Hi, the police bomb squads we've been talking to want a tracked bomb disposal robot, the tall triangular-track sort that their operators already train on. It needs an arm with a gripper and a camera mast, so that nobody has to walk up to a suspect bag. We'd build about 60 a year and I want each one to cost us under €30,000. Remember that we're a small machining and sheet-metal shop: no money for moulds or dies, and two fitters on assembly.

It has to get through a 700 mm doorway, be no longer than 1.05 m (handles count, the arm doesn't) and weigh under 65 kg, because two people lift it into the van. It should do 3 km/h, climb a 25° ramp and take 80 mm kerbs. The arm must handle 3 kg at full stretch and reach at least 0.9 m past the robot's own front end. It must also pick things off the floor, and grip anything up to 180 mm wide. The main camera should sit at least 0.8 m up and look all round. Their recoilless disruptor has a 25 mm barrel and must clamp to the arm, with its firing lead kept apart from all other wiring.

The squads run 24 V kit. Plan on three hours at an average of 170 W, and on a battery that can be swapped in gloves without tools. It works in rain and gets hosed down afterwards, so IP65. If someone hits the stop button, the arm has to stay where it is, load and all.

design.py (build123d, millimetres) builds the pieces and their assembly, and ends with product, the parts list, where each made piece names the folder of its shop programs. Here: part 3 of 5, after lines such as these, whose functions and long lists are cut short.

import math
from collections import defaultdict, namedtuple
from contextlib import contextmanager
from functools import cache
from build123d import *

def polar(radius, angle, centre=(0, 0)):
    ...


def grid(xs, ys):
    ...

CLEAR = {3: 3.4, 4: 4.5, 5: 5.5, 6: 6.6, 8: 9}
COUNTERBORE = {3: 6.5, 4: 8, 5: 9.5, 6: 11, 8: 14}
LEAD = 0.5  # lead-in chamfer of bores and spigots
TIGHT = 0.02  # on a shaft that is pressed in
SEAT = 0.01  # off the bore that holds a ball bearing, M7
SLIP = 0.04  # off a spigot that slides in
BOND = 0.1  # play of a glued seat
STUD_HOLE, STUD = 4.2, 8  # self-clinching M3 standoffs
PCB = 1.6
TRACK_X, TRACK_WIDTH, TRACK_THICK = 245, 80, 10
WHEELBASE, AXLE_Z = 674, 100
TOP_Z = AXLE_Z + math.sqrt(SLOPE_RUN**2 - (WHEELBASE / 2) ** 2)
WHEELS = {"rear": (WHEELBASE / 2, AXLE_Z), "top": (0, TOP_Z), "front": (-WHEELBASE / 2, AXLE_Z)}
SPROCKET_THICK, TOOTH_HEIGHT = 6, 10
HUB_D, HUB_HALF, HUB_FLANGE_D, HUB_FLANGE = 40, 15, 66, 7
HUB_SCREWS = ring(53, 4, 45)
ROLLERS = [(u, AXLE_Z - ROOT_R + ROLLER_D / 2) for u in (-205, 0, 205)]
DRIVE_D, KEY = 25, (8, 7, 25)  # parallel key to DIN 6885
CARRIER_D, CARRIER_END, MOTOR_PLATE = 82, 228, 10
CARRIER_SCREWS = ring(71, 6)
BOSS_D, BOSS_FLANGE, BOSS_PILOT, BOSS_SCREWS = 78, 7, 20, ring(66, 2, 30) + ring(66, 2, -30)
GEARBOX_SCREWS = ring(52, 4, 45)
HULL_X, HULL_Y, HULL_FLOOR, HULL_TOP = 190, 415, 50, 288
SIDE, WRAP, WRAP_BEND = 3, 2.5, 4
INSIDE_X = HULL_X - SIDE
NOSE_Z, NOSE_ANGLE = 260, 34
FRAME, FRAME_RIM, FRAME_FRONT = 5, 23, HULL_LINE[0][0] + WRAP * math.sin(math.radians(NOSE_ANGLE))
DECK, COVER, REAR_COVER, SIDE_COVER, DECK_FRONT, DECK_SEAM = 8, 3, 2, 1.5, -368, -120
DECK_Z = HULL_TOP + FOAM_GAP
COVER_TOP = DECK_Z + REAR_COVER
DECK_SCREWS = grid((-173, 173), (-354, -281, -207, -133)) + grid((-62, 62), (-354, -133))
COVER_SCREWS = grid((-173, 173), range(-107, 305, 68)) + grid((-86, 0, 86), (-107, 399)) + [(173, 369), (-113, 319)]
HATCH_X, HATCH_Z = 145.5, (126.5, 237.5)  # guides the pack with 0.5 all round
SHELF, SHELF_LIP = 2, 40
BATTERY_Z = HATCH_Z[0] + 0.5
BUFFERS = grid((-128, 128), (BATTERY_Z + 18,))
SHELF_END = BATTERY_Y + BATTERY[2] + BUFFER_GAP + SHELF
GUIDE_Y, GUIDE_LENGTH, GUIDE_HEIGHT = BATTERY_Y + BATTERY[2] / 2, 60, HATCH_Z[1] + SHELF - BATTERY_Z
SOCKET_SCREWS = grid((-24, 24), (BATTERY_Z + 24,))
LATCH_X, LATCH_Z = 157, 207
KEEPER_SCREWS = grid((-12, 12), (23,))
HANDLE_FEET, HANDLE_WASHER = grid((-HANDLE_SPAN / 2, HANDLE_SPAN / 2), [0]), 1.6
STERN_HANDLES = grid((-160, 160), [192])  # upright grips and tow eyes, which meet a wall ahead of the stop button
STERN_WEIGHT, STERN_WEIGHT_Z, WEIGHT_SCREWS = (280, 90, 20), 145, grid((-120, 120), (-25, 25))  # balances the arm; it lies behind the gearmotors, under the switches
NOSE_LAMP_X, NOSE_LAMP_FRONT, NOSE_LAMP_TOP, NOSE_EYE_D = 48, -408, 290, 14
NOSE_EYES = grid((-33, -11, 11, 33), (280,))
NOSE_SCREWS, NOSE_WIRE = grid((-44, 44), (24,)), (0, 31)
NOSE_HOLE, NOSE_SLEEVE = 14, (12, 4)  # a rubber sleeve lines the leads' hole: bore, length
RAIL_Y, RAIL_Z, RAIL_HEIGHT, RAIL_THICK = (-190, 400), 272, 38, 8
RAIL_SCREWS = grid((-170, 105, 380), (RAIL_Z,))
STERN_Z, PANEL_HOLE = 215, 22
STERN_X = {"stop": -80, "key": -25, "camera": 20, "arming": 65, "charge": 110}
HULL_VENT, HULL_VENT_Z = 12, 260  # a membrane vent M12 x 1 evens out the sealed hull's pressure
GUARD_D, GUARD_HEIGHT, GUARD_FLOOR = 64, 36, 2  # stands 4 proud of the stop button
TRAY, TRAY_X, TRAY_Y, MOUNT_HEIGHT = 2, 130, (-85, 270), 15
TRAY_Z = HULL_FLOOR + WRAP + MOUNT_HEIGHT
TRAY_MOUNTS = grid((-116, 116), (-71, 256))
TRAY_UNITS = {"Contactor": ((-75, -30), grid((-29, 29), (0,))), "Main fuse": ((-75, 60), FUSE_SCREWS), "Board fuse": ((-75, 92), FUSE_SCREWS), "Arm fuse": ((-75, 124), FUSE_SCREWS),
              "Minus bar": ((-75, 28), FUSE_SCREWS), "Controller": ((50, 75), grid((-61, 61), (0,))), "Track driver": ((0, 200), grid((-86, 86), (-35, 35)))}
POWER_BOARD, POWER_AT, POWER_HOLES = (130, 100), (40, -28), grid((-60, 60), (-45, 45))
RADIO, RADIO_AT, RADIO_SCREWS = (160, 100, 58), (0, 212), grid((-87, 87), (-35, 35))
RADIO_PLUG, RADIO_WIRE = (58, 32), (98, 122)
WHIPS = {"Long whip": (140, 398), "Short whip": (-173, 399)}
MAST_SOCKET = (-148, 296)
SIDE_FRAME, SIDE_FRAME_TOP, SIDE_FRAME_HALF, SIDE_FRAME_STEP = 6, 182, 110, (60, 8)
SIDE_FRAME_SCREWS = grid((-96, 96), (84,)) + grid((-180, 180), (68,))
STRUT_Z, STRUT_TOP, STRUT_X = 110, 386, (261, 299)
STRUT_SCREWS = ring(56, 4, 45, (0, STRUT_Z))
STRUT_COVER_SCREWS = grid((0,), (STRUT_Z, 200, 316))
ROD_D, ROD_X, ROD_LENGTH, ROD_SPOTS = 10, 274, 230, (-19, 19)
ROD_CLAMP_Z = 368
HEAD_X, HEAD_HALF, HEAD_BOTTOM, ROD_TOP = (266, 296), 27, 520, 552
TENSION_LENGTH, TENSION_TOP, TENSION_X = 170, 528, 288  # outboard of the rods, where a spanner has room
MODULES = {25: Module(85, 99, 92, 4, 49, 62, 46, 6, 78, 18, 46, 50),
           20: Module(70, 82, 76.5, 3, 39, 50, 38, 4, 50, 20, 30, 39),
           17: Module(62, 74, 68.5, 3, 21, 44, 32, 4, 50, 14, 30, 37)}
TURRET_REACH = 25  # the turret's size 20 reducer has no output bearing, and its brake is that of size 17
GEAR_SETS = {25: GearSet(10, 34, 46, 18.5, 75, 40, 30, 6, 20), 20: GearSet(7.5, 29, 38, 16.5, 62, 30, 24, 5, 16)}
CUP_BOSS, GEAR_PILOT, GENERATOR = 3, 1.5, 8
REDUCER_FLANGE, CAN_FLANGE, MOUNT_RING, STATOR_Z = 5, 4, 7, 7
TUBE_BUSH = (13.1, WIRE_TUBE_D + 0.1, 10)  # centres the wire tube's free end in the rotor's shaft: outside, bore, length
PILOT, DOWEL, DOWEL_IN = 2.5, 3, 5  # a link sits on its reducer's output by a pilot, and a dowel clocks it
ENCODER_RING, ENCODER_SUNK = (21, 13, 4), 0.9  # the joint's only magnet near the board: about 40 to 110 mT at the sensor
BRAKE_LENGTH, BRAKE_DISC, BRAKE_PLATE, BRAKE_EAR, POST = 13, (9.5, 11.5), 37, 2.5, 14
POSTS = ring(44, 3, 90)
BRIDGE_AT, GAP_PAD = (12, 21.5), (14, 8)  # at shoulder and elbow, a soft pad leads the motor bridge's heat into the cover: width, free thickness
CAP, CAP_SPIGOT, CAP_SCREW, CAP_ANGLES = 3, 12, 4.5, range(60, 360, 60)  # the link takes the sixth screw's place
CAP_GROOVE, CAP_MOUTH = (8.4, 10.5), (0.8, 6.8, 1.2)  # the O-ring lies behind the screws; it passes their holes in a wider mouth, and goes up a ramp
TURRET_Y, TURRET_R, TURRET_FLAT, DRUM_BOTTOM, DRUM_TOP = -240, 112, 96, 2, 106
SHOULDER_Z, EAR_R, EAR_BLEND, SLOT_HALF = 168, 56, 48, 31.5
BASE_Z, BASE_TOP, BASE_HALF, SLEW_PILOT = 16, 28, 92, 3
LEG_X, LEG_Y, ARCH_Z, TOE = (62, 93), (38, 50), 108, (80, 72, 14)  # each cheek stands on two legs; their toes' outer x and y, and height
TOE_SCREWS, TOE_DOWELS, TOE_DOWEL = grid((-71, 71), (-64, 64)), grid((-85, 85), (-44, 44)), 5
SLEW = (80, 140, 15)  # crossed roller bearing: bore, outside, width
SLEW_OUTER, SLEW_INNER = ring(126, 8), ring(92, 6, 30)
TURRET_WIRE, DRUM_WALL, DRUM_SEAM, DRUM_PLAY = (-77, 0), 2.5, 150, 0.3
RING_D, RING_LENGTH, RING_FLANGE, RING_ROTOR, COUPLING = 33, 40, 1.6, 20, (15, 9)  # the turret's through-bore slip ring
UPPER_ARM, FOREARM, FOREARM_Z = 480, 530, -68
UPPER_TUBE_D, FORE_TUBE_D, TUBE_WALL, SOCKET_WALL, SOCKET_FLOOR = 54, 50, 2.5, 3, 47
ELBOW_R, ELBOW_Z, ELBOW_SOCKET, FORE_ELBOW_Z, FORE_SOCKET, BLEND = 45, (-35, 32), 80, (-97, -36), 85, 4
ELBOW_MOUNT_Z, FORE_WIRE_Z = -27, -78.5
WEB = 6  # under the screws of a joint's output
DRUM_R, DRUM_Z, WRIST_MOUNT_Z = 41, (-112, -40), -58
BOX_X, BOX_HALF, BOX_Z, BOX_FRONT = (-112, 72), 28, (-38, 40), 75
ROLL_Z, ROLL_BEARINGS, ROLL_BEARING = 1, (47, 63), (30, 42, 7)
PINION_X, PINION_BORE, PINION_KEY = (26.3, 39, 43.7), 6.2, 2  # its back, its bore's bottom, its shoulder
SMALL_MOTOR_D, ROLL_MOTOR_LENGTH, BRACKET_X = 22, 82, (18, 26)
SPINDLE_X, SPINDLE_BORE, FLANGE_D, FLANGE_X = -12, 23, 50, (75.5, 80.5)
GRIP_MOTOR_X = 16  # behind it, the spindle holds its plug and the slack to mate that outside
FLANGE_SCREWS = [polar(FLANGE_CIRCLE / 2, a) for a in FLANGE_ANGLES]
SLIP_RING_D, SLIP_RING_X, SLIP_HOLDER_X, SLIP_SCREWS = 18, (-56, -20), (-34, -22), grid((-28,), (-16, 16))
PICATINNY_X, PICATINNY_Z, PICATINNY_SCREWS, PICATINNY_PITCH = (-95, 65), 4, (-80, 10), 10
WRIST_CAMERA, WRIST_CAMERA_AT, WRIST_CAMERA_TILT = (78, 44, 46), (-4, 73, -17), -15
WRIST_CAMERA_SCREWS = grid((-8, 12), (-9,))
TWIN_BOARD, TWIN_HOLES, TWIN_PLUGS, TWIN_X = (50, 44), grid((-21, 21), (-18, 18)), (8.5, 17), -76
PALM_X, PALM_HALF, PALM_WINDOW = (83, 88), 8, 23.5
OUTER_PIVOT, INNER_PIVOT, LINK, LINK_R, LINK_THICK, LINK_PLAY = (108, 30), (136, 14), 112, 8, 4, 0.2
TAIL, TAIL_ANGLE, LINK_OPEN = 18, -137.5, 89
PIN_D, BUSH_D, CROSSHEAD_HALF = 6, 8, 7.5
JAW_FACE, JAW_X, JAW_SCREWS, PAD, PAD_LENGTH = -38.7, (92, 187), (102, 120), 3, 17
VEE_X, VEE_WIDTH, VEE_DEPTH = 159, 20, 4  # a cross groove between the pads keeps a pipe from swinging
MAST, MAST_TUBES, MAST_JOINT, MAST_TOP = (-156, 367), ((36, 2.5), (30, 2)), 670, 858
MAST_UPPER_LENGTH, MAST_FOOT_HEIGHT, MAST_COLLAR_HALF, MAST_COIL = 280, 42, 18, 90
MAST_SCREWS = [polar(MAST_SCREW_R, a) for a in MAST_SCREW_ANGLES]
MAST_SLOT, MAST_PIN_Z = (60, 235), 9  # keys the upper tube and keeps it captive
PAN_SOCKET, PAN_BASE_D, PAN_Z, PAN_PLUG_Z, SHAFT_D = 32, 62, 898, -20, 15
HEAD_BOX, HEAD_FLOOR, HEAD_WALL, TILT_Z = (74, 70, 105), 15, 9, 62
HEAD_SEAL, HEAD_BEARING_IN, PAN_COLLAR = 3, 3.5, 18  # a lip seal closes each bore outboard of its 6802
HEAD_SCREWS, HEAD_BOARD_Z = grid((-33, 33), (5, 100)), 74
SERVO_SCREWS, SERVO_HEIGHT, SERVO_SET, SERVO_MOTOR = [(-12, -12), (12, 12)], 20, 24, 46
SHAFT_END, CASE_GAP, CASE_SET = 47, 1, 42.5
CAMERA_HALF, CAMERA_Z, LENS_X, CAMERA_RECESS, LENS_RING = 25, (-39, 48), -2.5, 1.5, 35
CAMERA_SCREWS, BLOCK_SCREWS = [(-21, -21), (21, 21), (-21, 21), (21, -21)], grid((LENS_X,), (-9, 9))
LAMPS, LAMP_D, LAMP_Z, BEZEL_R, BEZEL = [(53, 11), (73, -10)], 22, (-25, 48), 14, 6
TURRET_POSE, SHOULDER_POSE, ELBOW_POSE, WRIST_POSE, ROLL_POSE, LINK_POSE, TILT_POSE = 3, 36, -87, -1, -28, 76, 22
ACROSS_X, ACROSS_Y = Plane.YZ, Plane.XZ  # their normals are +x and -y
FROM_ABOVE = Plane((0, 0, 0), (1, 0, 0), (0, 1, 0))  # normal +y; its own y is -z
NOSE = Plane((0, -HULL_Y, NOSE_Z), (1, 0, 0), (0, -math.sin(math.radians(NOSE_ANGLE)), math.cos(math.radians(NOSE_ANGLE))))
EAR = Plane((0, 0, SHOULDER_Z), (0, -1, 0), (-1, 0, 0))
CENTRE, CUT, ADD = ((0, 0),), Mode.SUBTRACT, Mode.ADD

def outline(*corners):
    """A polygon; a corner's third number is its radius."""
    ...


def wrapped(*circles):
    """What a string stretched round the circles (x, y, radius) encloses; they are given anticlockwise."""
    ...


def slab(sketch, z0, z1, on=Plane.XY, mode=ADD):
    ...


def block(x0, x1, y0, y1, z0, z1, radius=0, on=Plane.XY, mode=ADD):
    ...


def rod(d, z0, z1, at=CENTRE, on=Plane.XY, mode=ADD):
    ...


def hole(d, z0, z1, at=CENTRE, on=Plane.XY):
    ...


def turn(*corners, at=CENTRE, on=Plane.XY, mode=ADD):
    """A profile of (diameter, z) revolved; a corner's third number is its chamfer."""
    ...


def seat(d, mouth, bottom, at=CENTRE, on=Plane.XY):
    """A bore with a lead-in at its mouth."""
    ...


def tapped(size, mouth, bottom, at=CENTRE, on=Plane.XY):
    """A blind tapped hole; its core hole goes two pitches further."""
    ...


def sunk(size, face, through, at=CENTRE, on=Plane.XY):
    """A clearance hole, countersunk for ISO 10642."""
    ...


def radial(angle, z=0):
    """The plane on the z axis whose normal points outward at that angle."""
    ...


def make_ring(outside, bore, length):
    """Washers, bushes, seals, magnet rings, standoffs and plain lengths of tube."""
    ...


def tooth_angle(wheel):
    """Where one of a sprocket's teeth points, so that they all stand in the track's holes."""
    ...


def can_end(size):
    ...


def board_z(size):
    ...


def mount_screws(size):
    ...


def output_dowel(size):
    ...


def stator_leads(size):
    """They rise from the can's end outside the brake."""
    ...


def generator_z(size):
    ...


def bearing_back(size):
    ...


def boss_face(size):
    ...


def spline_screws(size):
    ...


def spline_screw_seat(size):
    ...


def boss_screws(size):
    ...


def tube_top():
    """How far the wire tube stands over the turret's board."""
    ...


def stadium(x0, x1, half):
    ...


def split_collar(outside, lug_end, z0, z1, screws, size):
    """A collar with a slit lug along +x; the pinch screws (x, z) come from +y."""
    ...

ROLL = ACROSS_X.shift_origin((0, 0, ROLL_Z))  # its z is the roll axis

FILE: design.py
@cache
def make_roll_gearmotor_shaft():
    with BuildPart() as shaft:
        turn((0, -9.9), (6 - TIGHT, -9.9), (6 - TIGHT, 20.8, LEAD), (0, 20.8))
        block(0, 3.8, TIGHT - PINION_KEY / 2, PINION_KEY / 2 - TIGHT, 7.5, 17.5)  # key to DIN 6885
    return shaft.part


@cache
def make_slip_ring_stator():
    with BuildPart() as stator:
        rod(SLIP_RING_D, *SLIP_RING_X)
        hole(8, SLIP_RING_X[1] - 20, SLIP_RING_X[1])
    return stator.part


@cache
def make_slip_ring_rotor():
    with BuildPart() as rotor:
        rod(8 - BOND, SLIP_RING_X[1] - 19.9, SPINDLE_X + 4)
    return rotor.part


@cache
def make_slip_ring_holder():
    floor = WRIST_MOUNT_Z + MODULES[17].reach + WEB
    with BuildPart() as holder:
        slab(outline((-21, floor), (21, floor), (21, floor + 5), (12, floor + 5), (12, ROLL_Z + 12, 8), (-12, ROLL_Z + 12, 8), (-12, floor + 5), (-21, floor + 5)), *SLIP_HOLDER_X, ACROSS_X)
        hole(SLIP_RING_D + 0.3, *SLIP_HOLDER_X, on=ROLL)
        block(-7, 7, floor + 5, floor + 19, *SLIP_HOLDER_X, 3, ACROSS_X, CUT)
        hole(CLEAR[3], floor, floor + 5, SLIP_SCREWS)
    return holder.part


def picatinny_section(play=0):
    """MIL-STD-1913, seen along the rail, standing on the wrist box."""
    side = [(7.8, -play), (7.8, 3.2 - play / 2), (10.6, 6 - play / 2), (10.6, 6.4 + play / 2), (7.8, 9.2 + play)]
    return outline(*[(BOX_HALF + y, PICATINNY_Z + z + play) for z, y in side], *[(BOX_HALF + y, PICATINNY_Z - z - play) for z, y in side[::-1]])


@cache
def make_picatinny_rail():
    with BuildPart() as rail:
        slab(picatinny_section(), *PICATINNY_X, ACROSS_X)
        for x in range(PICATINNY_X[0] + 5, PICATINNY_X[1], PICATINNY_PITCH):
            block(x - 2.6, x + 2.6, BOX_HALF + 6.2, BOX_HALF + 10, -20, 20, mode=CUT)
        screws = grid(PICATINNY_SCREWS, [-PICATINNY_Z])
        hole(CLEAR[4], BOX_HALF, BOX_HALF + 3, screws, FROM_ABOVE)
        hole(COUNTERBORE[4], BOX_HALF + 3, BOX_HALF + 10, screws, FROM_ABOVE)
    return rail.part


CAMERA_SEAT = Plane(Pos(WRIST_CAMERA_AT) * Rot(0, 0, WRIST_CAMERA_TILT) * Pos(0, -WRIST_CAMERA[1] / 2) * Rot(90, 0, 0))  # its normal points down
CROSS_BOLT = (0, BOX_HALF + 7.8)


@cache
def make_camera_bracket():
    """Slides onto the rail; a cross bolt in one of the rail's slots locks it."""
    with BuildPart() as bracket:
        block(-18, 16, BOX_HALF + 0.5, BOX_HALF + 34, PICATINNY_Z - 15, PICATINNY_Z + 15)
        block(-14, 18, -16, 17, 0, 5, 3, CAMERA_SEAT)
        block(-40, 40, -40, 40, -40, 0, on=CAMERA_SEAT, mode=CUT)
        slab(picatinny_section(0.2), -20, 20, ACROSS_X, CUT)
        hole(3.2, -20, 20, [CROSS_BOLT])
        hole(CLEAR[4], 0, 5, WRIST_CAMERA_SCREWS, CAMERA_SEAT)
    return bracket.part


@cache
def make_wrist_camera():
    """z = 0 is its foot, and points down; it looks along +x."""
    length, height, width = WRIST_CAMERA
    with BuildPart() as camera:
        block(-width / 2, width / 2, -height, 0, -length / 2, length / 2, 3, ACROSS_X)
        block(-width / 2 + 3, width / 2 - 3, -height + 3, -3, length / 2 - 4, length / 2, 3, ACROSS_X, CUT)
        turn((0, length / 2 - 4), (24, length / 2 - 4), (24, length / 2 - 1), (18, length / 2 - 1), (16, length / 2 - 3), (0, length / 2 - 2), at=[(0, -height / 2)], on=ACROSS_X)
        slab(stadium(-24, 24, 8), -height, 1 - height, mode=CUT)
        rod(10, -length / 2 - 8, 0, [(-5, -height + 12)], ACROSS_X)
        hole(4, -8, 0, WRIST_CAMERA_SCREWS)
    return camera.part

# ======== Gripper: x runs along the roll axis from the pitch axis, the fingers open along y ========
def crosshead_x(link_angle):
    return polar(TAIL, link_angle + TAIL_ANGLE, OUTER_PIVOT)[0]


LINK_SHUT = math.degrees(math.asin((PAD - JAW_FACE - OUTER_PIVOT[1]) / LINK))
PALM_WINDOW_END = crosshead_x(LINK_OPEN) + CROSSHEAD_HALF
HEEL = (INNER_PIVOT[0] - OUTER_PIVOT[0], INNER_PIVOT[1] - OUTER_PIVOT[1])


@cache
def make_grip_gearmotor():
    """Its flange lies between the roll spindle and the palm."""
    with BuildPart() as motor:
        turn((0, GRIP_MOTOR_X), (SMALL_MOTOR_D, GRIP_MOTOR_X), (SMALL_MOTOR_D, FLANGE_X[1] - 4), (SPINDLE_BORE - SLIP, FLANGE_X[1] - 4), (SPINDLE_BORE - SLIP, FLANGE_X[1]), (FLANGE_D, FLANGE_X[1]),
             (FLANGE_D, PALM_X[0]), (15 - SLIP, PALM_X[0]), (15 - SLIP, PALM_X[1] - 0.5), (8.1, PALM_X[1] - 0.5), (8.1, 72), (12.1, 72), (12.1, 68), (0, 68))
        hole(CLEAR[5], FLANGE_X[1], PALM_X[0], FLANGE_SCREWS)
    return motor.part


@cache
def make_lead_screw():
    with BuildPart() as screw:  # Tr10 x 2
        turn((0, 68.1), (12, 68.1), (12, 71.9), (8, 71.9), (8, PALM_X[1] - 0.4), (10, PALM_X[1] - 0.4), (10, PALM_WINDOW_END - 0.5, 0.8), (0, PALM_WINDOW_END - 0.5))
    return screw.part


@cache
def make_palm():
    pivots = [(x, s * y) for s in (-1, 1) for x, y in (OUTER_PIVOT, INNER_PIVOT)]
    with BuildPart() as palm:
        slab(wrapped((PALM_X[0] + 2, -30, 2), (*pivots[0], 9), (*pivots[1], 9), (*pivots[3], 9), (*pivots[2], 9), (PALM_X[0] + 2, 30, 2)), -PALM_HALF, PALM_HALF)
        rod(FLANGE_D, *PALM_X, on=ACROSS_X)
        block(PALM_X[1], PALM_WINDOW_END, -PALM_WINDOW, PALM_WINDOW, -PALM_HALF, PALM_HALF, 3.2, mode=CUT)
        seat(15, *PALM_X, on=ACROSS_X)
        hole(CLEAR[5], *PALM_X, FLANGE_SCREWS, ACROSS_X)
        hole(BUSH_D, -PALM_HALF, PALM_HALF, pivots)
    return palm.part


@cache
def make_crosshead():
    half = PALM_HALF - 0.1
    with BuildPart() as crosshead:  # tapped Tr10 x 2
        block(-CROSSHEAD_HALF, CROSSHEAD_HALF, -19.8, 19.8, -half, half, 1)
        for s in (-1, 1):
            slab(wrapped((0, s * 11.5, PIN_D / 2 + 0.05), (0, s * 30, PIN_D / 2 + 0.05)), -half, half, mode=CUT)
        hole(10, -CROSSHEAD_HALF, CROSSHEAD_HALF, on=ACROSS_X)
    return crosshead.part


@cache
def make_outer_link():
    tail = polar(TAIL, TAIL_ANGLE)
    with BuildPart() as link:
        slab(wrapped((0, 0, LINK_R), (LINK, 0, LINK_R), (LINK - 22, 6, LINK_R), (34, 6, LINK_R)), 0, LINK_THICK)
        slab(wrapped((0, 0, LINK_R - 0.5), (*tail, 6)), 0, LINK_THICK)
        hole(PIN_D, 0, LINK_THICK, [(0, 0), (LINK, 0), tail])
    return link.part


@cache
def make_inner_link():
    with BuildPart() as link:
        slab(stadium(-LINK_R + 1, LINK + LINK_R - 1, LINK_R - 1), 0, LINK_THICK)
        hole(PIN_D, 0, LINK_THICK, [(0, 0), (LINK, 0)])
    return link.part


PIN_GRIP = 2 * (PALM_HALF + LINK_PLAY + LINK_THICK)


@cache
def make_link_pin():
    d, end = PIN_D - 0.03, -PIN_GRIP - 0.05
    with BuildPart() as pin:
        turn((0, 1.5), (9, 1.5, 0.4), (9, 0), (d, 0), (d, end), (5, end), (5, end - 0.75), (d, end - 0.75), (d, end - 2.2, 0.4), (0, end - 2.2))
    return pin.part


@cache
def make_finger():
    """The origin is its outer pivot; the jaw lies on its -y side."""
    with BuildPart() as finger:
        slab(wrapped((0, 0, 9), (*HEEL, 9), (80, JAW_FACE + 9, 3), (127, JAW_FACE + 7, 1), (127, JAW_FACE + 14, 1), (68, -1, 5)), -PALM_HALF, PALM_HALF)
        slab(outline((16, 2.5, 3.2), (44, -17, 3.2), (60, -18, 3.2), (60, 0, 3.2)), -PALM_HALF, PALM_HALF, mode=CUT)
        hole(BUSH_D, -PALM_HALF, PALM_HALF, [(0, 0), HEEL])
        hole(4, JAW_FACE + 6, 0, grid(JAW_SCREWS, [0]), FROM_ABOVE)
    return finger.part


@cache
def make_jaw():
    with BuildPart() as jaw:
        slab(outline((JAW_X[0], JAW_FACE), (JAW_X[1], JAW_FACE), (JAW_X[1], JAW_FACE + 4), (134, JAW_FACE + 12), (128.3, JAW_FACE + 12), (128.3, JAW_FACE + 6), (JAW_X[0], JAW_FACE + 6)), -10, 10)
        slab(outline((VEE_X - VEE_WIDTH / 2, JAW_FACE), (VEE_X + VEE_WIDTH / 2, JAW_FACE), (VEE_X, JAW_FACE + VEE_DEPTH, 5.5)), -10, 10, mode=CUT)
        sunk(4, JAW_FACE, JAW_FACE + 6, grid(JAW_SCREWS, [0]), FROM_ABOVE)
    return jaw.part


@cache
def make_pad():
    with BuildPart() as pad:
        block(-PAD_LENGTH / 2, PAD_LENGTH / 2, -10, 10, 0, PAD, 2)
    return pad.part


# ======== Mast and head ========
FOOT_SCREW, MAST_COLLAR_SCREWS, MAST_LUG_THICK = (29, 27), grid([28], (-9, 9)), 8


@cache
def make_mast_foot():
    with BuildPart() as foot:
        add(split_collar(46, 35, 0, MAST_FOOT_HEIGHT, [FOOT_SCREW], 5))
        for x, y in MAST_SCREWS:
            slab(wrapped((x, y, 6), (x / 2, y / 2, 6.9)), 0, MAST_LUG_THICK)
        seat(MAST_TUBES[0][0], MAST_FOOT_HEIGHT, 0)
        hole(CLEAR[4], 0, MAST_LUG_THICK, MAST_SCREWS)
    return foot.part


@cache
def make_mast_collar():
    """z = 0 rests on the lower tube; the upper tube slides through it."""
    with BuildPart() as collar:
        add(split_collar(44, 34, -MAST_COLLAR_HALF, MAST_COLLAR_HALF, MAST_COLLAR_SCREWS, 5))
        seat(MAST_TUBES[0][0], -MAST_COLLAR_HALF, 0)
        seat(MAST_TUBES[1][0], MAST_COLLAR_HALF, 0)
        hole(4, 0, 22, on=radial(180, MAST_PIN_Z))
    return collar.part


@cache
def make_lower_mast():
    d, wall = MAST_TUBES[0]
    with BuildPart() as tube:
        add(make_ring(d, d - 2 * wall, MAST_JOINT - HULL_TOP))
        hole(3, 0, d, on=radial(0, 3))  # drains through the foot's slit
    return tube.part


@cache
def make_upper_mast():
    d, wall = MAST_TUBES[1]
    with BuildPart() as tube:
        add(make_ring(d, d - 2 * wall, MAST_UPPER_LENGTH))
        slab(wrapped(*[(0, z, 2.1) for z in MAST_SLOT]), 0, d, radial(90), CUT)
    return tube.part


PAN_SEAT = MAST_TOP - PAN_Z
PAN_SET_Z = PAN_SEAT - PAN_SOCKET / 2
FLAT = SHAFT_D / 2 - 0.7


@cache
def make_pan_base():
    """Sits on the mast and carries the fixed spindle that the head pans about; z = 0 is the head's underside."""
    d, mouth, top = MAST_TUBES[1][0], PAN_SEAT - PAN_SOCKET, HEAD_FLOOR + SERVO_SET + 4
    with BuildPart() as base:
        turn((d + BOND, mouth, LEAD), (38, mouth, LEAD), (38, PAN_SEAT), (68, PAN_SEAT, LEAD), (68, PAN_SEAT + 6, LEAD), (PAN_BASE_D, PAN_SEAT + 6), (PAN_BASE_D, -1, 1),
             (PAN_COLLAR, -1), (PAN_COLLAR, HEAD_BEARING_IN, 0.3), (SHAFT_D + TIGHT / 2, HEAD_BEARING_IN), (SHAFT_D + TIGHT / 2, HEAD_BEARING_IN + 10), (SHAFT_D - SLIP, HEAD_BEARING_IN + 10),
             (SHAFT_D - SLIP, top, LEAD), (10, top), (10, -6), (27, -6), (27, PAN_SEAT), (d + BOND, PAN_SEAT))
        block(-12, 12, PAN_PLUG_Z - 10, PAN_PLUG_Z + 10, PAN_BASE_D / 2 - 2, PAN_BASE_D, on=radial(180), mode=CUT)
        hole(11, 0, PAN_BASE_D / 2, on=radial(180, PAN_PLUG_Z))
        hole(12, PAN_BASE_D / 2 - 11, PAN_BASE_D / 2, on=radial(180, PAN_PLUG_Z))
        block(-8, 8, top - 7, top, FLAT, SHAFT_D, on=radial(90), mode=CUT)
        for angle in (0, 90):
            hole(4, 0, 20, on=radial(angle, PAN_SET_Z))
    return base.part


TILT = ACROSS_X.shift_origin((0, 0, TILT_Z))  # its z is the tilt axis
PAN_SERVO = Pos(0, 0, HEAD_FLOOR)
TILT_SERVO = TILT.location * Pos(0, 0, HEAD_WALL - HEAD_BOX[0] / 2) * Rot(0, 0, 90)


@cache
def make_head_box():
    """Open to the rear; two 6802 in the floor and one in each side, each behind a lip seal."""
    x, y, height = HEAD_BOX[0] / 2, HEAD_BOX[1] / 2, HEAD_BOX[2]
    with BuildPart() as box:
        block(-x, x, 0, height, -y, y, 3, ACROSS_Y)
        block(HEAD_WALL - x, x - HEAD_WALL, HEAD_FLOOR, height - 4, -y, y - 3, 8.5, ACROSS_Y, CUT)
        seat(24 - SEAT, 0, HEAD_BEARING_IN + 10)
        hole(20, 0, HEAD_FLOOR)
        for s in (-1, 1):
            seat(24 - SEAT, s * x, s * (x - HEAD_WALL), on=TILT)  # both seats are bored in one stroke
        sunk(3, 0, HEAD_FLOOR, SERVO_SCREWS)
        sunk(3, -x, HEAD_WALL - x, [(-v, u) for u, v in SERVO_SCREWS], TILT)
        tapped(3, -y, 7 - y, HEAD_SCREWS, ACROSS_Y)
    return box.part


@cache
def make_head_cover():
    with BuildPart() as cover:
        block(-HEAD_BOX[0] / 2, HEAD_BOX[0] / 2, 0, HEAD_BOX[2], 0, COVER, 3)
        hole(CLEAR[3], 0, COVER, HEAD_SCREWS)
        hole(STUD_HOLE, 0, COVER, [(x, HEAD_BOARD_Z + y) for x, y in TWIN_HOLES])
    return cover.part


@cache
def make_servo_case():
    """Hollow-shaft worm gearmotor."""
    with BuildPart() as case:
        block(-16, 16, -16, 16, 0, SERVO_HEIGHT, 3)
        rod(18, -SERVO_MOTOR / 2, SERVO_MOTOR / 2, [(21, SERVO_HEIGHT / 2)], ACROSS_X)
        hole(22.1, 0, SERVO_HEIGHT)
        hole(26.1, 6, 14)
        hole(3, 0, 8, SERVO_SCREWS)
    return case.part


@cache
def make_servo_hub():
    with BuildPart() as hub:
        turn((SHAFT_D, 1), (22, 1), (22, 6.1), (26, 6.1), (26, 13.9), (22, 13.9), (22, SERVO_SET + 3), (SHAFT_D, SERVO_SET + 3))
        hole(4, 0, 12, on=radial(0, SERVO_SET))
    return hub.part


# Tilting pieces: x is the tilt axis, z looks ahead, y is up.
TILT_SET = HEAD_WALL - HEAD_BOX[0] / 2 + SERVO_SET
CASE_X = HEAD_BOX[0] / 2 + CASE_GAP


@cache
def make_tilt_shaft():
    with BuildPart() as shaft:
        turn((9, -SHAFT_END), (SHAFT_D - TIGHT, -SHAFT_END, LEAD), (SHAFT_D - TIGHT, SHAFT_END, LEAD), (9, SHAFT_END), on=ACROSS_X)
        for x in (-CASE_SET, CASE_SET):
            block(x - 3.2, x + 3.2, -SHAFT_D, -FLAT, -10, 10, mode=CUT)
        block(TILT_SET - 3.2, TILT_SET + 3.2, -10, 10, -SHAFT_D, -FLAT, mode=CUT)
        slab(stadium(4, 22, 3.2), -SHAFT_D, 0, mode=CUT)
    return shaft.part


@cache
def make_camera_case():
    (back, front), half = CAMERA_Z, CAMERA_HALF
    with BuildPart() as case:
        block(-half, half, -half, half, back, front, 3)
        block(4 - half, half - 9, 4 - half, half - 4, back, front - 5, 9, mode=CUT)
        block(1.5 - half, half - 1.5, 1.5 - half, half - 1.5, front - CAMERA_RECESS, front, 2, mode=CUT)
        rod(LENS_RING, front - CAMERA_RECESS, front, [(LENS_X, 0)])
        seat(32, front, front - 2.5, [(LENS_X, 0)])
        hole(26, back, front, [(LENS_X, 0)])
        seat(SHAFT_D, half, half - 10, on=ACROSS_X)
        hole(5, 0, half, [(half + CASE_X - CASE_SET, 0)], ACROSS_Y)
        tapped(3, back, back + 7, CAMERA_SCREWS)
    return case.part


@cache
def make_camera_back():
    with BuildPart() as back:
        block(-CAMERA_HALF, CAMERA_HALF, -CAMERA_HALF, CAMERA_HALF, 0, COVER, 3)
        hole(CLEAR[3], 0, COVER, CAMERA_SCREWS + BLOCK_SCREWS)
    return back.part


@cache
def make_camera_block():
    with BuildPart() as camera:
        block(LENS_X - 14, LENS_X + 14, -16, 16, 0, 56, 4)
        turn((0, 56), (24, 56), (24, 80), (18, 80), (16, 78), (0, 79), at=[(LENS_X, 0)])
        hole(3, 0, 7, BLOCK_SCREWS)
    return camera.part


@cache
def make_lamp_case():
    (back, front), apart = LAMP_Z, Vector(LAMPS[1]) - Vector(LAMPS[0])
    slant, spread = math.degrees(math.atan2(apart.Y, apart.X)), math.degrees(math.acos(apart.length / 2 / (BEZEL_R + BLEND)))
    first, second = [[polar(BEZEL_R, toward + angle, lamp) for angle in (spread, 180, -spread)] for lamp, toward in zip(LAMPS, (slant, slant + 180))]
    with BuildPart() as case:
        with BuildSketch(Plane.XY.offset(front)):
            with BuildLine():
                for bezel, other in ((first, second), (second, first)):
                    rim = ThreePointArc(*bezel)
                    TangentArc(bezel[-1], other[0], tangent=rim % 1)
            make_face()
        extrude(amount=-BEZEL)
        slab(wrapped((CASE_X + 2, -12, 2), (*LAMPS[1], BEZEL_R), (*LAMPS[0], BEZEL_R), (CASE_X + 2, 12, 2)), back, front - BEZEL)
        seat(LAMP_D + BOND, front, front - 36, LAMPS)
        hole(18, -8, front, LAMPS)
        seat(SHAFT_D, CASE_X, SHAFT_END + 0.5, on=ACROSS_X)
        hole(9, CASE_X, LAMPS[1][0], on=ACROSS_X)
        hole(5, 0, 20, [(CASE_SET, 0)], ACROSS_Y)
    return case.part


@cache
def make_lamp():
    with BuildPart() as lamp:
        turn((0, -36), (LAMP_D, -36), (LAMP_D, 0), (19, 0), (17, -2), (10, -0.8), (0, -0.3))
    return lamp.part


# ======== Layout: where each copy sits, what it moves with, and how it goes in ========
PLACES, BODIES, JOINS, ORDER = defaultdict(list), defaultdict(list, hull=[]), [], [[]]
JOINTS, COUPLES, LOOPS, DRIVES = [], [], [], []
SCREWS = {"Cap": "ISO4762", "Button": "ISO7380", "Countersunk": "ISO10642", "Set": "ISO4026"}
WORLD, FLIP, QUARTER, UP, DOWN = Location(), Rot(180, 0, 0), Rot(0, 0, -90), (0, 0, 1), (0, 0, -1)

SIDES = {"right": (-1, Plane((0, 0, 0), (0, -1, 0), (-1, 0, 0)).location), "left": (1, ACROSS_X.location)}
ON_DECK = Pos(0, TURRET_Y, DECK_Z + DECK)
ON_TURRET = ON_DECK * Rot(0, 0, TURRET_POSE)
AT_SHOULDER = ON_TURRET * EAR.location
ON_UPPER_ARM = AT_SHOULDER * Rot(0, 0, SHOULDER_POSE)
AT_ELBOW = ON_UPPER_ARM * Pos(UPPER_ARM, 0, 0)
ON_FOREARM = AT_ELBOW * Rot(0, 0, ELBOW_POSE)
AT_WRIST = ON_FOREARM * Pos(FOREARM, 0, 0)
ON_WRIST = AT_WRIST * Rot(0, 0, WRIST_POSE)
ON_HAND = ON_WRIST * Pos(0, 0, ROLL_Z) * Rot(ROLL_POSE, 0, 0)
ON_HEAD = Pos(*MAST, PAN_Z)
ON_CRADLE = ON_HEAD * Pos(0, 0, TILT_Z) * Rot(90 - TILT_POSE, 0, 0)
MOUNTS = {"turret": (20, ON_DECK * Pos(0, 0, -DECK) * FLIP), "shoulder": (25, AT_SHOULDER * Pos(0, 0, SLOT_HALF + MOUNT_RING)),
          "elbow": (20, AT_ELBOW * Pos(0, 0, ELBOW_MOUNT_Z) * QUARTER), "wrist": (17, AT_WRIST * Pos(0, 0, WRIST_MOUNT_Z) * FLIP * QUARTER)}


def point(frame, at=(0, 0, 0)):
    return [round(v, 3) for v in (frame * Pos(at)).position]


def way(frame, towards=UP):
    return [round(v, 5) for v in (frame * Pos(towards)).position - frame.position]


def copies(piece, shape):
    return [place * shape for place in PLACES[piece]]


def note(piece, place, body):
    PLACES[piece].append(place)
    BODIES[body].append(f"{piece}-{len(PLACES[piece])}")
    return BODIES[body][-1]


def step(names, frame, moves):
    """The moves lead from the copies' place outward, in the frame's directions."""
    if len(moves) == 1:
        ORDER[-1].append({"put": names, "from": way(frame, Vector(moves[0]).normalized()), "travel": round(Vector(moves[0]).length, 1)})
    else:
        ORDER[-1].append({"put": names, "path": [way(frame, m) for m in moves]} if moves else {"put": names})


def put(piece, place, body, *moves, **joins):
    name = note(piece, place, body)
    step([name], place, moves)
    JOINS.extend([name, other, how] for how, others in joins.items() for other in ([others] if isinstance(others, str) else others))
    return name


def put_all(piece, frame, z, spots, body, travel, *onward, **joins):
    """Copies at the spots on the frame's plane z; they go in from above it, or from below if the travel is negative."""
    names = [note(piece, frame * Pos(x, y, z) * (FLIP if travel < 0 else WORLD), body) for x, y in spots]
    step(names, frame, [(0, 0, travel), *onward])
    JOINS.extend([name, other, how] for how, other in joins.items() for name in names)
    return names


def fasten(kind, size, length, frame, z, spots, body, side=1, *onward):
    return put_all(f"{kind} screw M{size}x{length}", frame, z, spots, body, side * (length + 4), *onward)


def put_unit(parts, *moves):
    """The parts (piece, place, body) of one bought unit."""
    names = [note(*part) for part in parts]
    step(names, parts[0][1], moves)
    return names


def put_bearing(number, place, housing, shaft, travel):
    """housing and shaft: (body, the copy that the ring is pressed to)."""
    rings = put_unit([(f"Bearing {number} outer", place, housing[0]), (f"Bearing {number} inner", place, shaft[0])], (0, 0, travel))
    JOINS.extend([name, held_by[1], "press"] for name, held_by in zip(rings, (housing, shaft)) if held_by[1])
    return rings


@contextmanager
def bench(name, frame, *moves):
    """What is built aside, and then goes in as one."""
    ORDER.append([])
    yield
    steps = ORDER.pop()
    ORDER[-1].append({"group": name, "steps": steps})
    step(["@" + name], frame, moves)


def hinge(name, on, moves, frame, axis=UP, **more):
    JOINTS.append({"name": name, "type": "hinge", "on": on, "moves": moves, "at": point(frame), "axis": way(frame, axis), **more})


def lay_handle(face, wall, kind, length, *onward):
    """The frame lies on the wall's outer face; the screws come from behind."""
    put_all("Handle washer", face, 0, HANDLE_FEET, "hull", 10)
    put("Handle", face * Pos(0, 0, HANDLE_WASHER), "hull", (0, 0, 10))
    fasten(kind, 6, length, face, -wall, HANDLE_FEET, "hull", -1, *onward)


def lay_hull():
    wrap = put("Hull wrap", WORLD, "hull")
    for s in (-1, 1):
        put_all("Clinch nut", NOSE.location * Pos(s * LATCH_X, 0, 0), -WRAP, KEEPER_SCREWS, "hull", -5, (s * 60, 0, 0), press=wrap)
    sides = [put("Hull side", ACROSS_X.location * Pos(0, 0, x), "hull", (0, 0, math.copysign(20, x)), weld=wrap) for x in (-HULL_X, INSIDE_X)]  # TIG corner seams
    with bench("shelf", WORLD, (0, 90, 0), (0, 0, 200)):
        shelf = put("Battery shelf", WORLD, "hull", weld=sides)
        put_all("Clinch nut", ACROSS_Y.location, -SHELF_END, SOCKET_SCREWS + BUFFERS, "hull", -5, press=shelf)
        for s in (-1, 1):
            put("Pack guide", Pos(s * (HATCH_X + SHELF), GUIDE_Y, BATTERY_Z) * Rot(0, 0, -s * 90), "hull", (0, 0, 20), weld=shelf)
    put("Deck frame", Pos(0, 0, HULL_TOP - FRAME), "hull", (0, 0, 30), weld=[wrap, *sides])
    for s in (-1, 1):
        rail = Pos(s * HULL_X, 0, RAIL_Z) * Plane((0, 0, 0), (0, 1, 0), (s, 0, 0)).location
        put_all("Clinch nut", rail, -SIDE, [(y, 0) for y, _ in RAIL_SCREWS], "hull", -5, (0, -s * 60, 0), (0, 0, -60), press=sides[s > 0])
        put("Accessory rail", rail, "hull", (0, 0, 20))
        fasten("Button", 4, 8, rail, 3, [(y, 0) for y, _ in RAIL_SCREWS], "hull")
        keeper = NOSE.location * Pos(s * LATCH_X, 0, 0)
        put("Latch keeper", keeper, "hull", (0, 0, 20))
        fasten("Button", 4, 8, keeper, 2, KEEPER_SCREWS, "hull")
    put("Nose sleeve", NOSE.location * Pos(*NOSE_WIRE, -(WRAP + NOSE_SLEEVE[1]) / 2), "hull", (0, 0, 10), press=wrap)
    housing = put("Nose lamp housing", WORLD, "hull", (0, 0, 40), glue=wrap)  # on sealant, over the hole for its leads
    put_all("Tapping screw", NOSE.location, -WRAP, NOSE_SCREWS, "hull", -12, (0, *polar(130, -NOSE_ANGLE)), (0, *polar(80, 90 - NOSE_ANGLE)))
    put_all("Nose lamp", ACROSS_Y.location, -NOSE_LAMP_FRONT, NOSE_EYES[:1] + NOSE_EYES[2:], "hull", 15, glue=housing)
    put_all("Nose camera", ACROSS_Y.location, -NOSE_LAMP_FRONT, NOSE_EYES[1:2], "hull", 15, glue=housing)
    lip = ACROSS_Y.location * Pos(0, SOCKET_SCREWS[0][1], SHELF - SHELF_END)
    put_all("Pack buffer", ACROSS_Y.location, SHELF - SHELF_END, BUFFERS, "hull", 160)
    put("Battery socket", lip, "hull", (0, 0, 160))
    fasten("Cap", 4, 8, lip, 3, [(x, 0) for x, _ in SOCKET_SCREWS], "hull")
    for x, z in STERN_HANDLES:
        lay_handle(Plane((x, HULL_Y, z), (0, 0, 1), (0, 1, 0)).location, WRAP, "Cap", 12, (0, -x, -150), (260, 0, 0))
    stern = Pos(0, HULL_Y - WRAP, STERN_WEIGHT_Z) * FROM_ABOVE.location
    put("Stern weight", stern, "hull", (0, 0, -120), (0, -260, 0))
    fasten("Cap", 6, 12, stern, WRAP, WEIGHT_SCREWS, "hull")
    return sides


def out_of_hull(along):
    """The way from a side wall's inner face out through the open top."""
    return (0, 0, -30), (along, 0, 0), (0, 260, 0)


def lay_drive(side, s, frame, wall):
    """Gearmotor, bearings and sprocket at the rear; the shaft is driven through its key."""
    body, axle = f"{side} drive", frame * Pos(s * WHEELBASE / 2, AXLE_Z, 0)
    spun, gearbox = wheel_place(s, frame, "rear"), axle * Pos(0, 0, INSIDE_X - MOTOR_PLATE)
    with bench(f"{side} gearmotor", axle, (0, 0, -23), (-s * 150, 0, 0), (0, 0, -25), (0, 260, 0)):
        motor = put_unit([("Track gearmotor", gearbox, "hull"), ("Track gearmotor shaft", spun * Pos(0, 0, INSIDE_X - MOTOR_PLATE - TRACK_X), body)])
        put("Motor plate", axle * Pos(0, 0, INSIDE_X), "hull", (0, 0, 40))
        fasten("Cap", 5, 12, axle, INSIDE_X - 5.5, GEARBOX_SCREWS, "hull")
    with bench(f"{side} carrier", axle, (0, 0, 40)):
        carrier = put("Bearing carrier", axle * Pos(0, 0, HULL_X), "hull", glue=wall)
        rings = [put_bearing("6005", axle * Pos(0, 0, HULL_X + z), ("hull", carrier), (body, None), -35)[1] for z in (16, 4)]
        put("Drive shaft", spun, body, (0, 0, -80), press=rings)
        put("Drive seal", axle * Pos(0, 0, CARRIER_END - 7), "hull", (0, 0, 45), press=carrier)
        put("Seal sleeve", spun * Pos(0, 0, HULL_X + 28 - TRACK_X), body, (0, 0, 45))
    fasten("Cap", 6, 20, axle, HULL_X + 9, CARRIER_SCREWS, "hull")
    put("Drive key", spun * ACROSS_X.location * Pos(0, -1, DRIVE_D / 2 - 4) * Rot(0, 0, 90), body, (0, 0, 12))
    put("Drive hub", spun, body, (0, 0, 40))
    sprocket = lay_sprocket(spun, body)
    put("End washer", spun * Pos(0, 0, HUB_HALF), body, (0, 0, 10))
    fasten("Cap", 8, 20, spun, HUB_HALF + 4, CENTRE, body)
    hinge(f"{side} track", "hull", body, Pos(point(spun)), (1, 0, 0))
    DRIVES.append({"joint": f"{side} track", "by": motor, "rated": 16, "peak": 30, "speed": 720, "brake": True})
    return sprocket


def wheel_place(s, frame, wheel):
    y, z = WHEELS[wheel]
    return frame * Pos(s * y, z, TRACK_X) * Rot(0, 0, tooth_angle(wheel) if s > 0 else 180 - tooth_angle(wheel))


def lay_sprocket(spun, body):
    sprocket = put("Sprocket", spun, body, (0, 0, 25))
    fasten("Cap", 5, 12, spun, SPROCKET_THICK / 2, HUB_SCREWS, body)
    return sprocket


def lay_idler(name, spun, free_side):
    """A toothed wheel on two bearings; the axle's head lies on its free side."""
    with bench(name, spun, (0, 0, free_side * 40)):
        hub = put("Idler hub", spun, name)
        sprocket = lay_sprocket(spun, name)
        first = put_bearing("6002", spun * Pos(0, 0, 6), (name, hub), ("hull", None), 15)[1]
        put("Idler spacer", spun * Pos(0, 0, -6), "hull", (0, 0, -25))
        second = put_bearing("6002", spun * Pos(0, 0, -HUB_HALF), (name, hub), ("hull", None), -15)[1]
        put("Idler axle", spun * (WORLD if free_side > 0 else FLIP) * Pos(0, 0, HUB_HALF), "hull", (0, 0, 50), press=[first, second])
    hinge(name, "hull", name, Pos(point(spun)), (1, 0, 0))
    return name, sprocket


def lay_running_gear(side, s, frame, wall):
    drive, followers = lay_drive(side, s, frame, wall), []
    front = frame * Pos(-s * WHEELBASE / 2, AXLE_Z, 0)
    put("Axle boss", front * Pos(0, 0, HULL_X), "hull", (0, 0, 15), glue=wall)
    fasten("Cap", 5, 10, front, INSIDE_X, BOSS_SCREWS, "hull", -1, *out_of_hull(s * 130))
    followers.append(lay_idler(f"{side} front wheel", wheel_place(s, frame, "front"), 1))
    fasten("Cap", 8, 40, front, INSIDE_X, CENTRE, "hull", -1, *out_of_hull(s * 130))

    with bench(f"{side} frame", frame, (0, 0, 120)):
        put("Side frame", frame * Pos(0, 0, HULL_X), "hull", glue=wall)
        for k, (u, z) in enumerate(ROLLERS, 1):
            place, body = frame * Pos(u, z, TRACK_X), f"{side} roller {k}"
            axle = put("Roller axle", place, "hull", (0, 0, 10))
            fasten("Countersunk", 8, 20, frame, HULL_X, [(u, z)], "hull", -1)
            roller = put("Roller", place, body, (0, 0, 30))
            put_bearing("3200", place * Pos(0, 0, -7), (body, roller), ("hull", axle), 25)
            put("Circlip 30", place * Pos(0, 0, 7), body, (0, 0, 15), snap=roller)
            put("Roller washer", place * Pos(0, 0, 7), "hull", (0, 0, 15))
            fasten("Button", 5, 10, place, 8.2, CENTRE, "hull")
            hinge(body, "hull", body, Pos(point(place)), (1, 0, 0))
            followers.append((body, roller))
    fasten("Cap", 5, 8, frame, INSIDE_X, SIDE_FRAME_SCREWS, "hull", -1, *out_of_hull(s * 20))

    # The strut stands fixed on its round hub
    put("Strut hub", frame * Pos(0, STRUT_Z, HULL_X + SIDE_FRAME), "hull", (0, 0, 20))
    put("Strut", frame, "hull", (0, 0, 20))
    fasten("Cap", 8, 90, frame, INSIDE_X, STRUT_SCREWS, "hull", -1, *out_of_hull(s * 20))
    put("Strut cover", frame * Pos(0, 0, STRUT_X[1]), "hull", (0, 0, 10))
    fasten("Button", 4, 8, frame, STRUT_X[1] + SIDE_COVER, STRUT_COVER_SCREWS, "hull")
    upright, stud = [frame * FROM_ABOVE.location * Pos(0, -x, 0) for x in (ROD_X, TENSION_X)]
    put("Tension screw", stud * Pos(0, 0, TENSION_TOP), "hull", (0, 0, 40))
    for z in (STRUT_TOP, HEAD_BOTTOM - 13.4):
        put("Lock nut M10", stud * Pos(0, 0, z), "hull", (0, 0, TENSION_TOP + 10 - z))
    put("Nut M10", stud * Pos(0, 0, HEAD_BOTTOM - 8.4), "hull", (0, 0, 30))
    with bench(f"{side} tensioner", upright, (0, 0, 240)):
        head = put("Strut head", frame, "hull")
        for u in ROD_SPOTS:
            put("Guide rod", upright * Pos(u, 0, ROD_TOP - ROD_LENGTH), "hull", (0, 0, -40), glue=head)
        followers.append(lay_idler(f"{side} top wheel", wheel_place(s, frame, "top"), -1))
        fasten("Cap", 8, 30, frame, HEAD_X[1] - 8, [(0, TOP_Z)], "hull")
    fasten("Set", 6, 12, frame, ROD_X + ROD_D / 2 + 12, grid(ROD_SPOTS, [ROD_CLAMP_Z]), "hull")
    track = note("Track", ACROSS_X.location * Pos(0, 0, s * TRACK_X), "hull")
    COUPLES.extend({"follows": joint, "drive": f"{side} track", "between": [wheel, drive], "belt": track} for joint, wheel in followers)
    return track


def lay_board(piece, sheet, far_face, holes, body, travel=15):
    """A board on clinched standoffs; the frame's z points from the sheet's far face to the board."""
    put_all("Clinch standoff", far_face * FLIP, 0, [(x, -y) for x, y in holes], body, -12, press=sheet)
    put(piece, far_face * Pos(0, 0, STUD), body, (0, 0, travel))
    fasten("Cap", 3, 6, far_face, STUD + PCB, holes, body)


def lay_electrics():
    put_all("Rubber mount", WORLD, TRAY_Z - MOUNT_HEIGHT, TRAY_MOUNTS, "hull", 250)
    fasten("Button", 4, 8, WORLD, HULL_FLOOR, TRAY_MOUNTS, "hull", -1)
    with bench("electronics", WORLD, (0, 0, 240)):
        tray = put("Electronics tray", Pos(0, 0, TRAY_Z), "hull")
        lay_board("Power board", tray, Pos(*POWER_AT, TRAY_Z), POWER_HOLES, "hull")
        for piece, (at, screws) in TRAY_UNITS.items():
            put_all("Clinch nut", Pos(*at, TRAY_Z), 0, screws, "hull", -5, press=tray)
            put(piece, Pos(*at, TRAY_Z + TRAY), "hull", (0, 0, 70))
            fasten("Cap", 4, 8, Pos(*at, TRAY_Z + TRAY), 3, screws, "hull")
    fasten("Button", 4, 8, WORLD, TRAY_Z + TRAY, TRAY_MOUNTS, "hull")
    put("Stop guard", Pos(STERN_X["stop"], HULL_Y, STERN_Z) * FROM_ABOVE.location, "hull", (0, 0, 45))
    for piece, x in zip(("Stop button", "Key switch", "Rear camera", "Key switch", "Charging socket"), STERN_X.values()):
        place = Pos(x, HULL_Y, STERN_Z) * FROM_ABOVE.location
        put(piece, place * Pos(0, 0, GUARD_FLOOR if piece == "Stop button" else 0), "hull", (0, 0, 75))
        put("Panel nut", place * Pos(0, 0, -WRAP - 5), "hull", (0, 0, -40), (0, 0, -70), (0, -100, 0))
    vent = Pos(0, HULL_Y, HULL_VENT_Z) * FROM_ABOVE.location
    put("Hull vent", vent, "hull", (0, 0, 20))
    put("Socket nut", vent * Pos(0, 0, -WRAP - 3), "hull", (0, 0, -12), (0, 0, -70), (0, -100, 0))
    for piece, at in WHIPS.items():
        put(piece, Pos(*at, HULL_TOP), "hull", (0, 0, 20), (0, 40, 0))

def lay_rotor(size, mount, on, rotor):
    """Bush and rear bearing are pressed home while the shaft's front end stands on the anvil."""
    end = can_end(size)
    with bench(f"{rotor} shaft", mount, (0, 0, 25)):
        shaft = put(f"Rotor shaft {size}", mount, rotor)
        put("Wire tube bush", mount * Pos(0, 0, end + BRAKE_LENGTH + 0.5 - TUBE_BUSH[2]), rotor, (0, 0, 15), press=shaft)
        magnets = put(f"Motor {size} rotor", mount * Pos(0, 0, STATOR_Z + 1.5), rotor, (0, 0, 65), glue=shaft)
        put_bearing("6803", mount * Pos(0, 0, end - 6), (on, None), (rotor, shaft), 50)
    return shaft, magnets


def lay_gear_set(size, mount, output, on, moves, rotor):
    """A cup-type gear set between its output bearing and the flange that carries the rotor's shaft."""
    m, g = MODULES[size], GEAR_SETS[size]
    _, race = put_unit([(f"Output bearing {size} outer", mount, on), (f"Output bearing {size} inner", output, moves)])
    put("Dowel 3x10", output * Pos(*output_dowel(size)[0], DOWEL_IN - m.reach) * FLIP, moves, (0, 0, 10), press=race)  # while the ring's back is bare
    flexspline = put(f"Reducer {size} flexspline", output, moves, (0, 0, 20))
    fasten("Cap", g.boss_screw, 2 * g.boss_screw, output, boss_face(size) + CUP_BOSS, boss_screws(size), moves, 1, (0, 0, 35))
    put(f"Gear sleeve {size}", mount * Pos(0, 0, bearing_back(size)), on, (0, 0, 35))
    put(f"Reducer {size} circular spline", mount, on, (0, 0, 20))
    with bench(rotor, mount, (0, 0, 20)):
        flange = put(f"Gear flange {size}", mount, on)
        _, inner = put_bearing("6803", mount * Pos(0, 0, REDUCER_FLANGE - 4), (on, flange), (rotor, None), 10)
        shaft, magnets = lay_rotor(size, mount, on, rotor)
        JOINS.append([shaft, inner, "press"])
        generator = put(f"Reducer {size} wave generator", mount * Pos(0, 0, generator_z(size)), rotor, (0, 0, -15), glue=shaft)
    fasten("Cap", m.screw, g.long_screw, mount, spline_screw_seat(size), spline_screws(size), on)
    return race, flexspline, generator, magnets


def lay_reducer(name, size, mount, output, on, moves, rotor):
    """A reducer that is bought as one unit. Nothing is pressed into it: its dowel comes with the link."""
    _, flexspline, generator = put_unit([(f"{name} case", mount, on), (f"{name} output", output, moves), (f"{name} wave generator", mount * Pos(0, 0, generator_z(size)), rotor)])
    shaft, magnets = lay_rotor(size, mount, on, rotor)
    JOINS.append([shaft, generator, "glue"])
    return flexspline, flexspline, generator, magnets


def lay_module(joint, on, moves, turned, *way_in):
    """A joint module, built and plugged up on the bench, then screwed into its housing."""
    size, mount = MOUNTS[joint]
    m, rotor, end, output = MODULES[size], f"{joint} rotor", can_end(size), mount * Rot(0, 0, turned)
    reach, brake = TURRET_REACH if joint == "turret" else m.reach, {"shoulder": "Shoulder brake", "elbow": "Elbow brake"}.get(joint, "Brake")
    with bench(f"{joint} module", mount, *way_in):
        unit, gearing = {"turret": "Turret reducer", "wrist": "Reducer 17"}.get(joint), (size, mount, output, on, moves, rotor)
        race, flexspline, generator, magnets = lay_reducer(unit, *gearing) if unit else lay_gear_set(*gearing)
        tube = put(f"Wire tube {size}", output * Pos(0, 0, -reach), moves, (0, 0, -110), glue=race)
        with bench(f"{joint} motor", mount, (0, 0, 70)):
            can = put(f"Motor can {size}", mount, on)
            put_all("Lead sleeve", mount, end - 6, stator_leads(size).values(), on, 10, press=can)
            stator = put(f"Motor {size} stator", mount * Pos(0, 0, STATOR_Z), on, (0, 0, -35), glue=can)
        put_unit([(f"{brake} body", mount * Pos(0, 0, end), on), (f"{brake} disc", mount * Pos(0, 0, end), rotor)], (0, 0, 40))
        put_all("Board post", mount, end + BRAKE_EAR, POSTS, on, 25)
        encoder = output * Pos(0, 0, board_z(size) - ENCODER_SUNK)
        put("Output encoder ring", encoder, moves, (0, 0, 25), press=put("Encoder sleeve", encoder, moves, (0, 0, 25), press=tube))
        put("Joint board", mount * Pos(0, 0, board_z(size)), on, (0, 0, 30))
        top = Pos(0, 0, board_z(size) + PCB)
        if joint == "turret":
            lay_turret_ring(mount * top, output * top, tube)
        else:
            fasten("Cap", 3, 6, mount * top, 0, POSTS, on)
    fasten("Cap", m.screw, 16, mount, REDUCER_FLANGE + CAN_FLANGE, mount_screws(size), on, 1, (0, 0, 50))
    return rotor, [generator, flexspline], [stator, magnets]


def lay_turret_ring(board, turning, tube):
    """The slip ring hangs under the turret's board; a rubber sleeve on the wire tube turns it."""
    sleeve = put("Coupling sleeve", turning * Pos(0, 0, tube_top() - COUPLING[1]), "turret", (0, 0, 15), press=tube)
    put_all("Board post", board, 0, POSTS, "hull", 25)
    _, rotor = put_unit([("Turret slip ring stator", board, "hull"), ("Turret slip ring rotor", turning, "turret")], (0, 0, 25))
    JOINS.append([rotor, sleeve, "press"])
    fasten("Cap", 3, 6, board, POST + RING_FLANGE, POSTS, "hull")


def arm_joint(name, on, moves, frame, module, span, pose, ratio, rated, peak, speed):
    rotor, mesh, motor = module
    hinge(name, on, moves, frame, range=[span[0] - pose, span[1] - pose])
    hinge(rotor, on, rotor, frame)
    COUPLES.append({"follows": rotor, "drive": name, "ratio": -ratio, "between": mesh, "unit": True})
    DRIVES.append({"joint": name, "by": motor, "rated": rated, "peak": peak, "speed": speed, "brake": True})


def lay_gap_pad(joint, body, board):
    size, mount = MOUNTS[joint]
    put("Thermal pad", mount * Pos(*BRIDGE_AT, board_z(size) + PCB), body, (0, 0, 20), glue=board)


def lay_cap(size, radius, rim, body):
    """The frame's z points out of the housing."""
    with bench(f"{body} cap {size}", rim, (0, 0, 20)):
        put(f"Joint cap {size}", rim, body)
        ORDER[-1].append({"put": [note(f"Cap O-ring {size}", rim * Pos(0, 0, -sum(CAP_GROOVE) / 2), body)], "from": way(rim, DOWN), "travel": 15})
    for angle in CAP_ANGLES:
        fasten("Countersunk", 3, 8, rim * radial(angle, -CAP_SCREW).location, radius, CENTRE, body)


def lay_deck():
    put("Deck gasket", Pos(0, 0, HULL_TOP), "hull", (0, 0, 10))
    put_all("Deck spacer", WORLD, HULL_TOP, DECK_SCREWS + COVER_SCREWS, "hull", 10)
    with bench("deck", WORLD, (0, 0, 130)):
        put("Deck", Pos(0, 0, DECK_Z), "hull")
        module = lay_module("turret", "hull", "turret", -TURRET_POSE, (0, 0, 35))
        put_unit([("Turret bearing outer", ON_DECK * Pos(0, 0, -1), "hull"), ("Turret bearing inner", ON_TURRET * Pos(0, 0, -1), "turret")], (0, 0, 30))
        fasten("Cap", 5, 16, ON_DECK, SLEW[2] - 6.5, SLEW_OUTER, "hull")
    fasten("Countersunk", 4, 20, WORLD, DECK_Z + DECK, DECK_SCREWS, "hull")
    arm_joint("turret", "hull", "turret", ON_TURRET, module, (-170, 170), TURRET_POSE, 160, 40, 90, 20)
    with bench("rear cover", WORLD, (0, 0, 20)):
        cover = put("Rear cover", Pos(0, 0, DECK_Z), "hull")
        put_all("Clinch nut", Pos(*RADIO_AT, DECK_Z), 0, RADIO_SCREWS, "hull", -5, press=cover)
        put("Cable gland 4", Pos(*RADIO_WIRE, COVER_TOP), "hull", (0, 0, 12))
        put("Gland nut", Pos(*RADIO_WIRE, DECK_Z - 2.5), "hull", (0, 0, -12))
        put("M12 socket", Pos(*MAST_SOCKET, COVER_TOP), "hull", (0, 0, 12))
        put("Socket nut", Pos(*MAST_SOCKET, DECK_Z - 3), "hull", (0, 0, -12))
    fasten("Button", 4, 12, WORLD, COVER_TOP, COVER_SCREWS, "hull")
    radio = Pos(*RADIO_AT, COVER_TOP)
    put("Radio O-ring", radio * Pos(0, 0, 0.4), "hull", (0, 0, 10))
    put("Radio", radio, "hull", (0, 0, 30))
    fasten("Cap", 4, 8, radio, 3, RADIO_SCREWS, "hull")
    put("M12 plug", radio * ACROSS_Y.location * Pos(*RADIO_PLUG, RADIO[1] / 2), "hull", (0, 0, 15))
    put("M12 plug", Pos(*MAST_SOCKET, COVER_TOP), "hull", (0, 0, 12))


def lay_socket(place, body, plug, socket="M12 socket"):
    put(socket, place, body, (0, 0, 12))
    put(plug, place, body, (0, 0, 12))


def lay_tube_screws(frame, x, z, tube, body):
    """They clock the tube and pin it; the bonded socket carries the load."""
    for s in (-1, 1):
        fasten("Countersunk", 4, 8, frame * ACROSS_Y.location, s * (tube / 2 + SOCKET_WALL), [(x, z)], body, s)


def lay_cheek(piece, s):
    put_all("Dowel 5x12", ON_TURRET, BASE_TOP - 6, [p for p in TOE_DOWELS if s * p[0] < 0], "turret", 15, press="Turret base-1")
    with bench(piece.lower(), ON_TURRET, (0, 0, 10), (-s * 60, 0, 0)):
        put(piece, AT_SHOULDER, "turret")
        if s > 0:
            put("Split gland", ON_TURRET * Pos(*TURRET_WIRE, ARCH_Z) * FLIP, "turret", (0, 0, 12))
    fasten("Cap", 8, 25, ON_TURRET, BASE_TOP + TOE[2], [p for p in TOE_SCREWS if s * p[0] < 0], "turret")
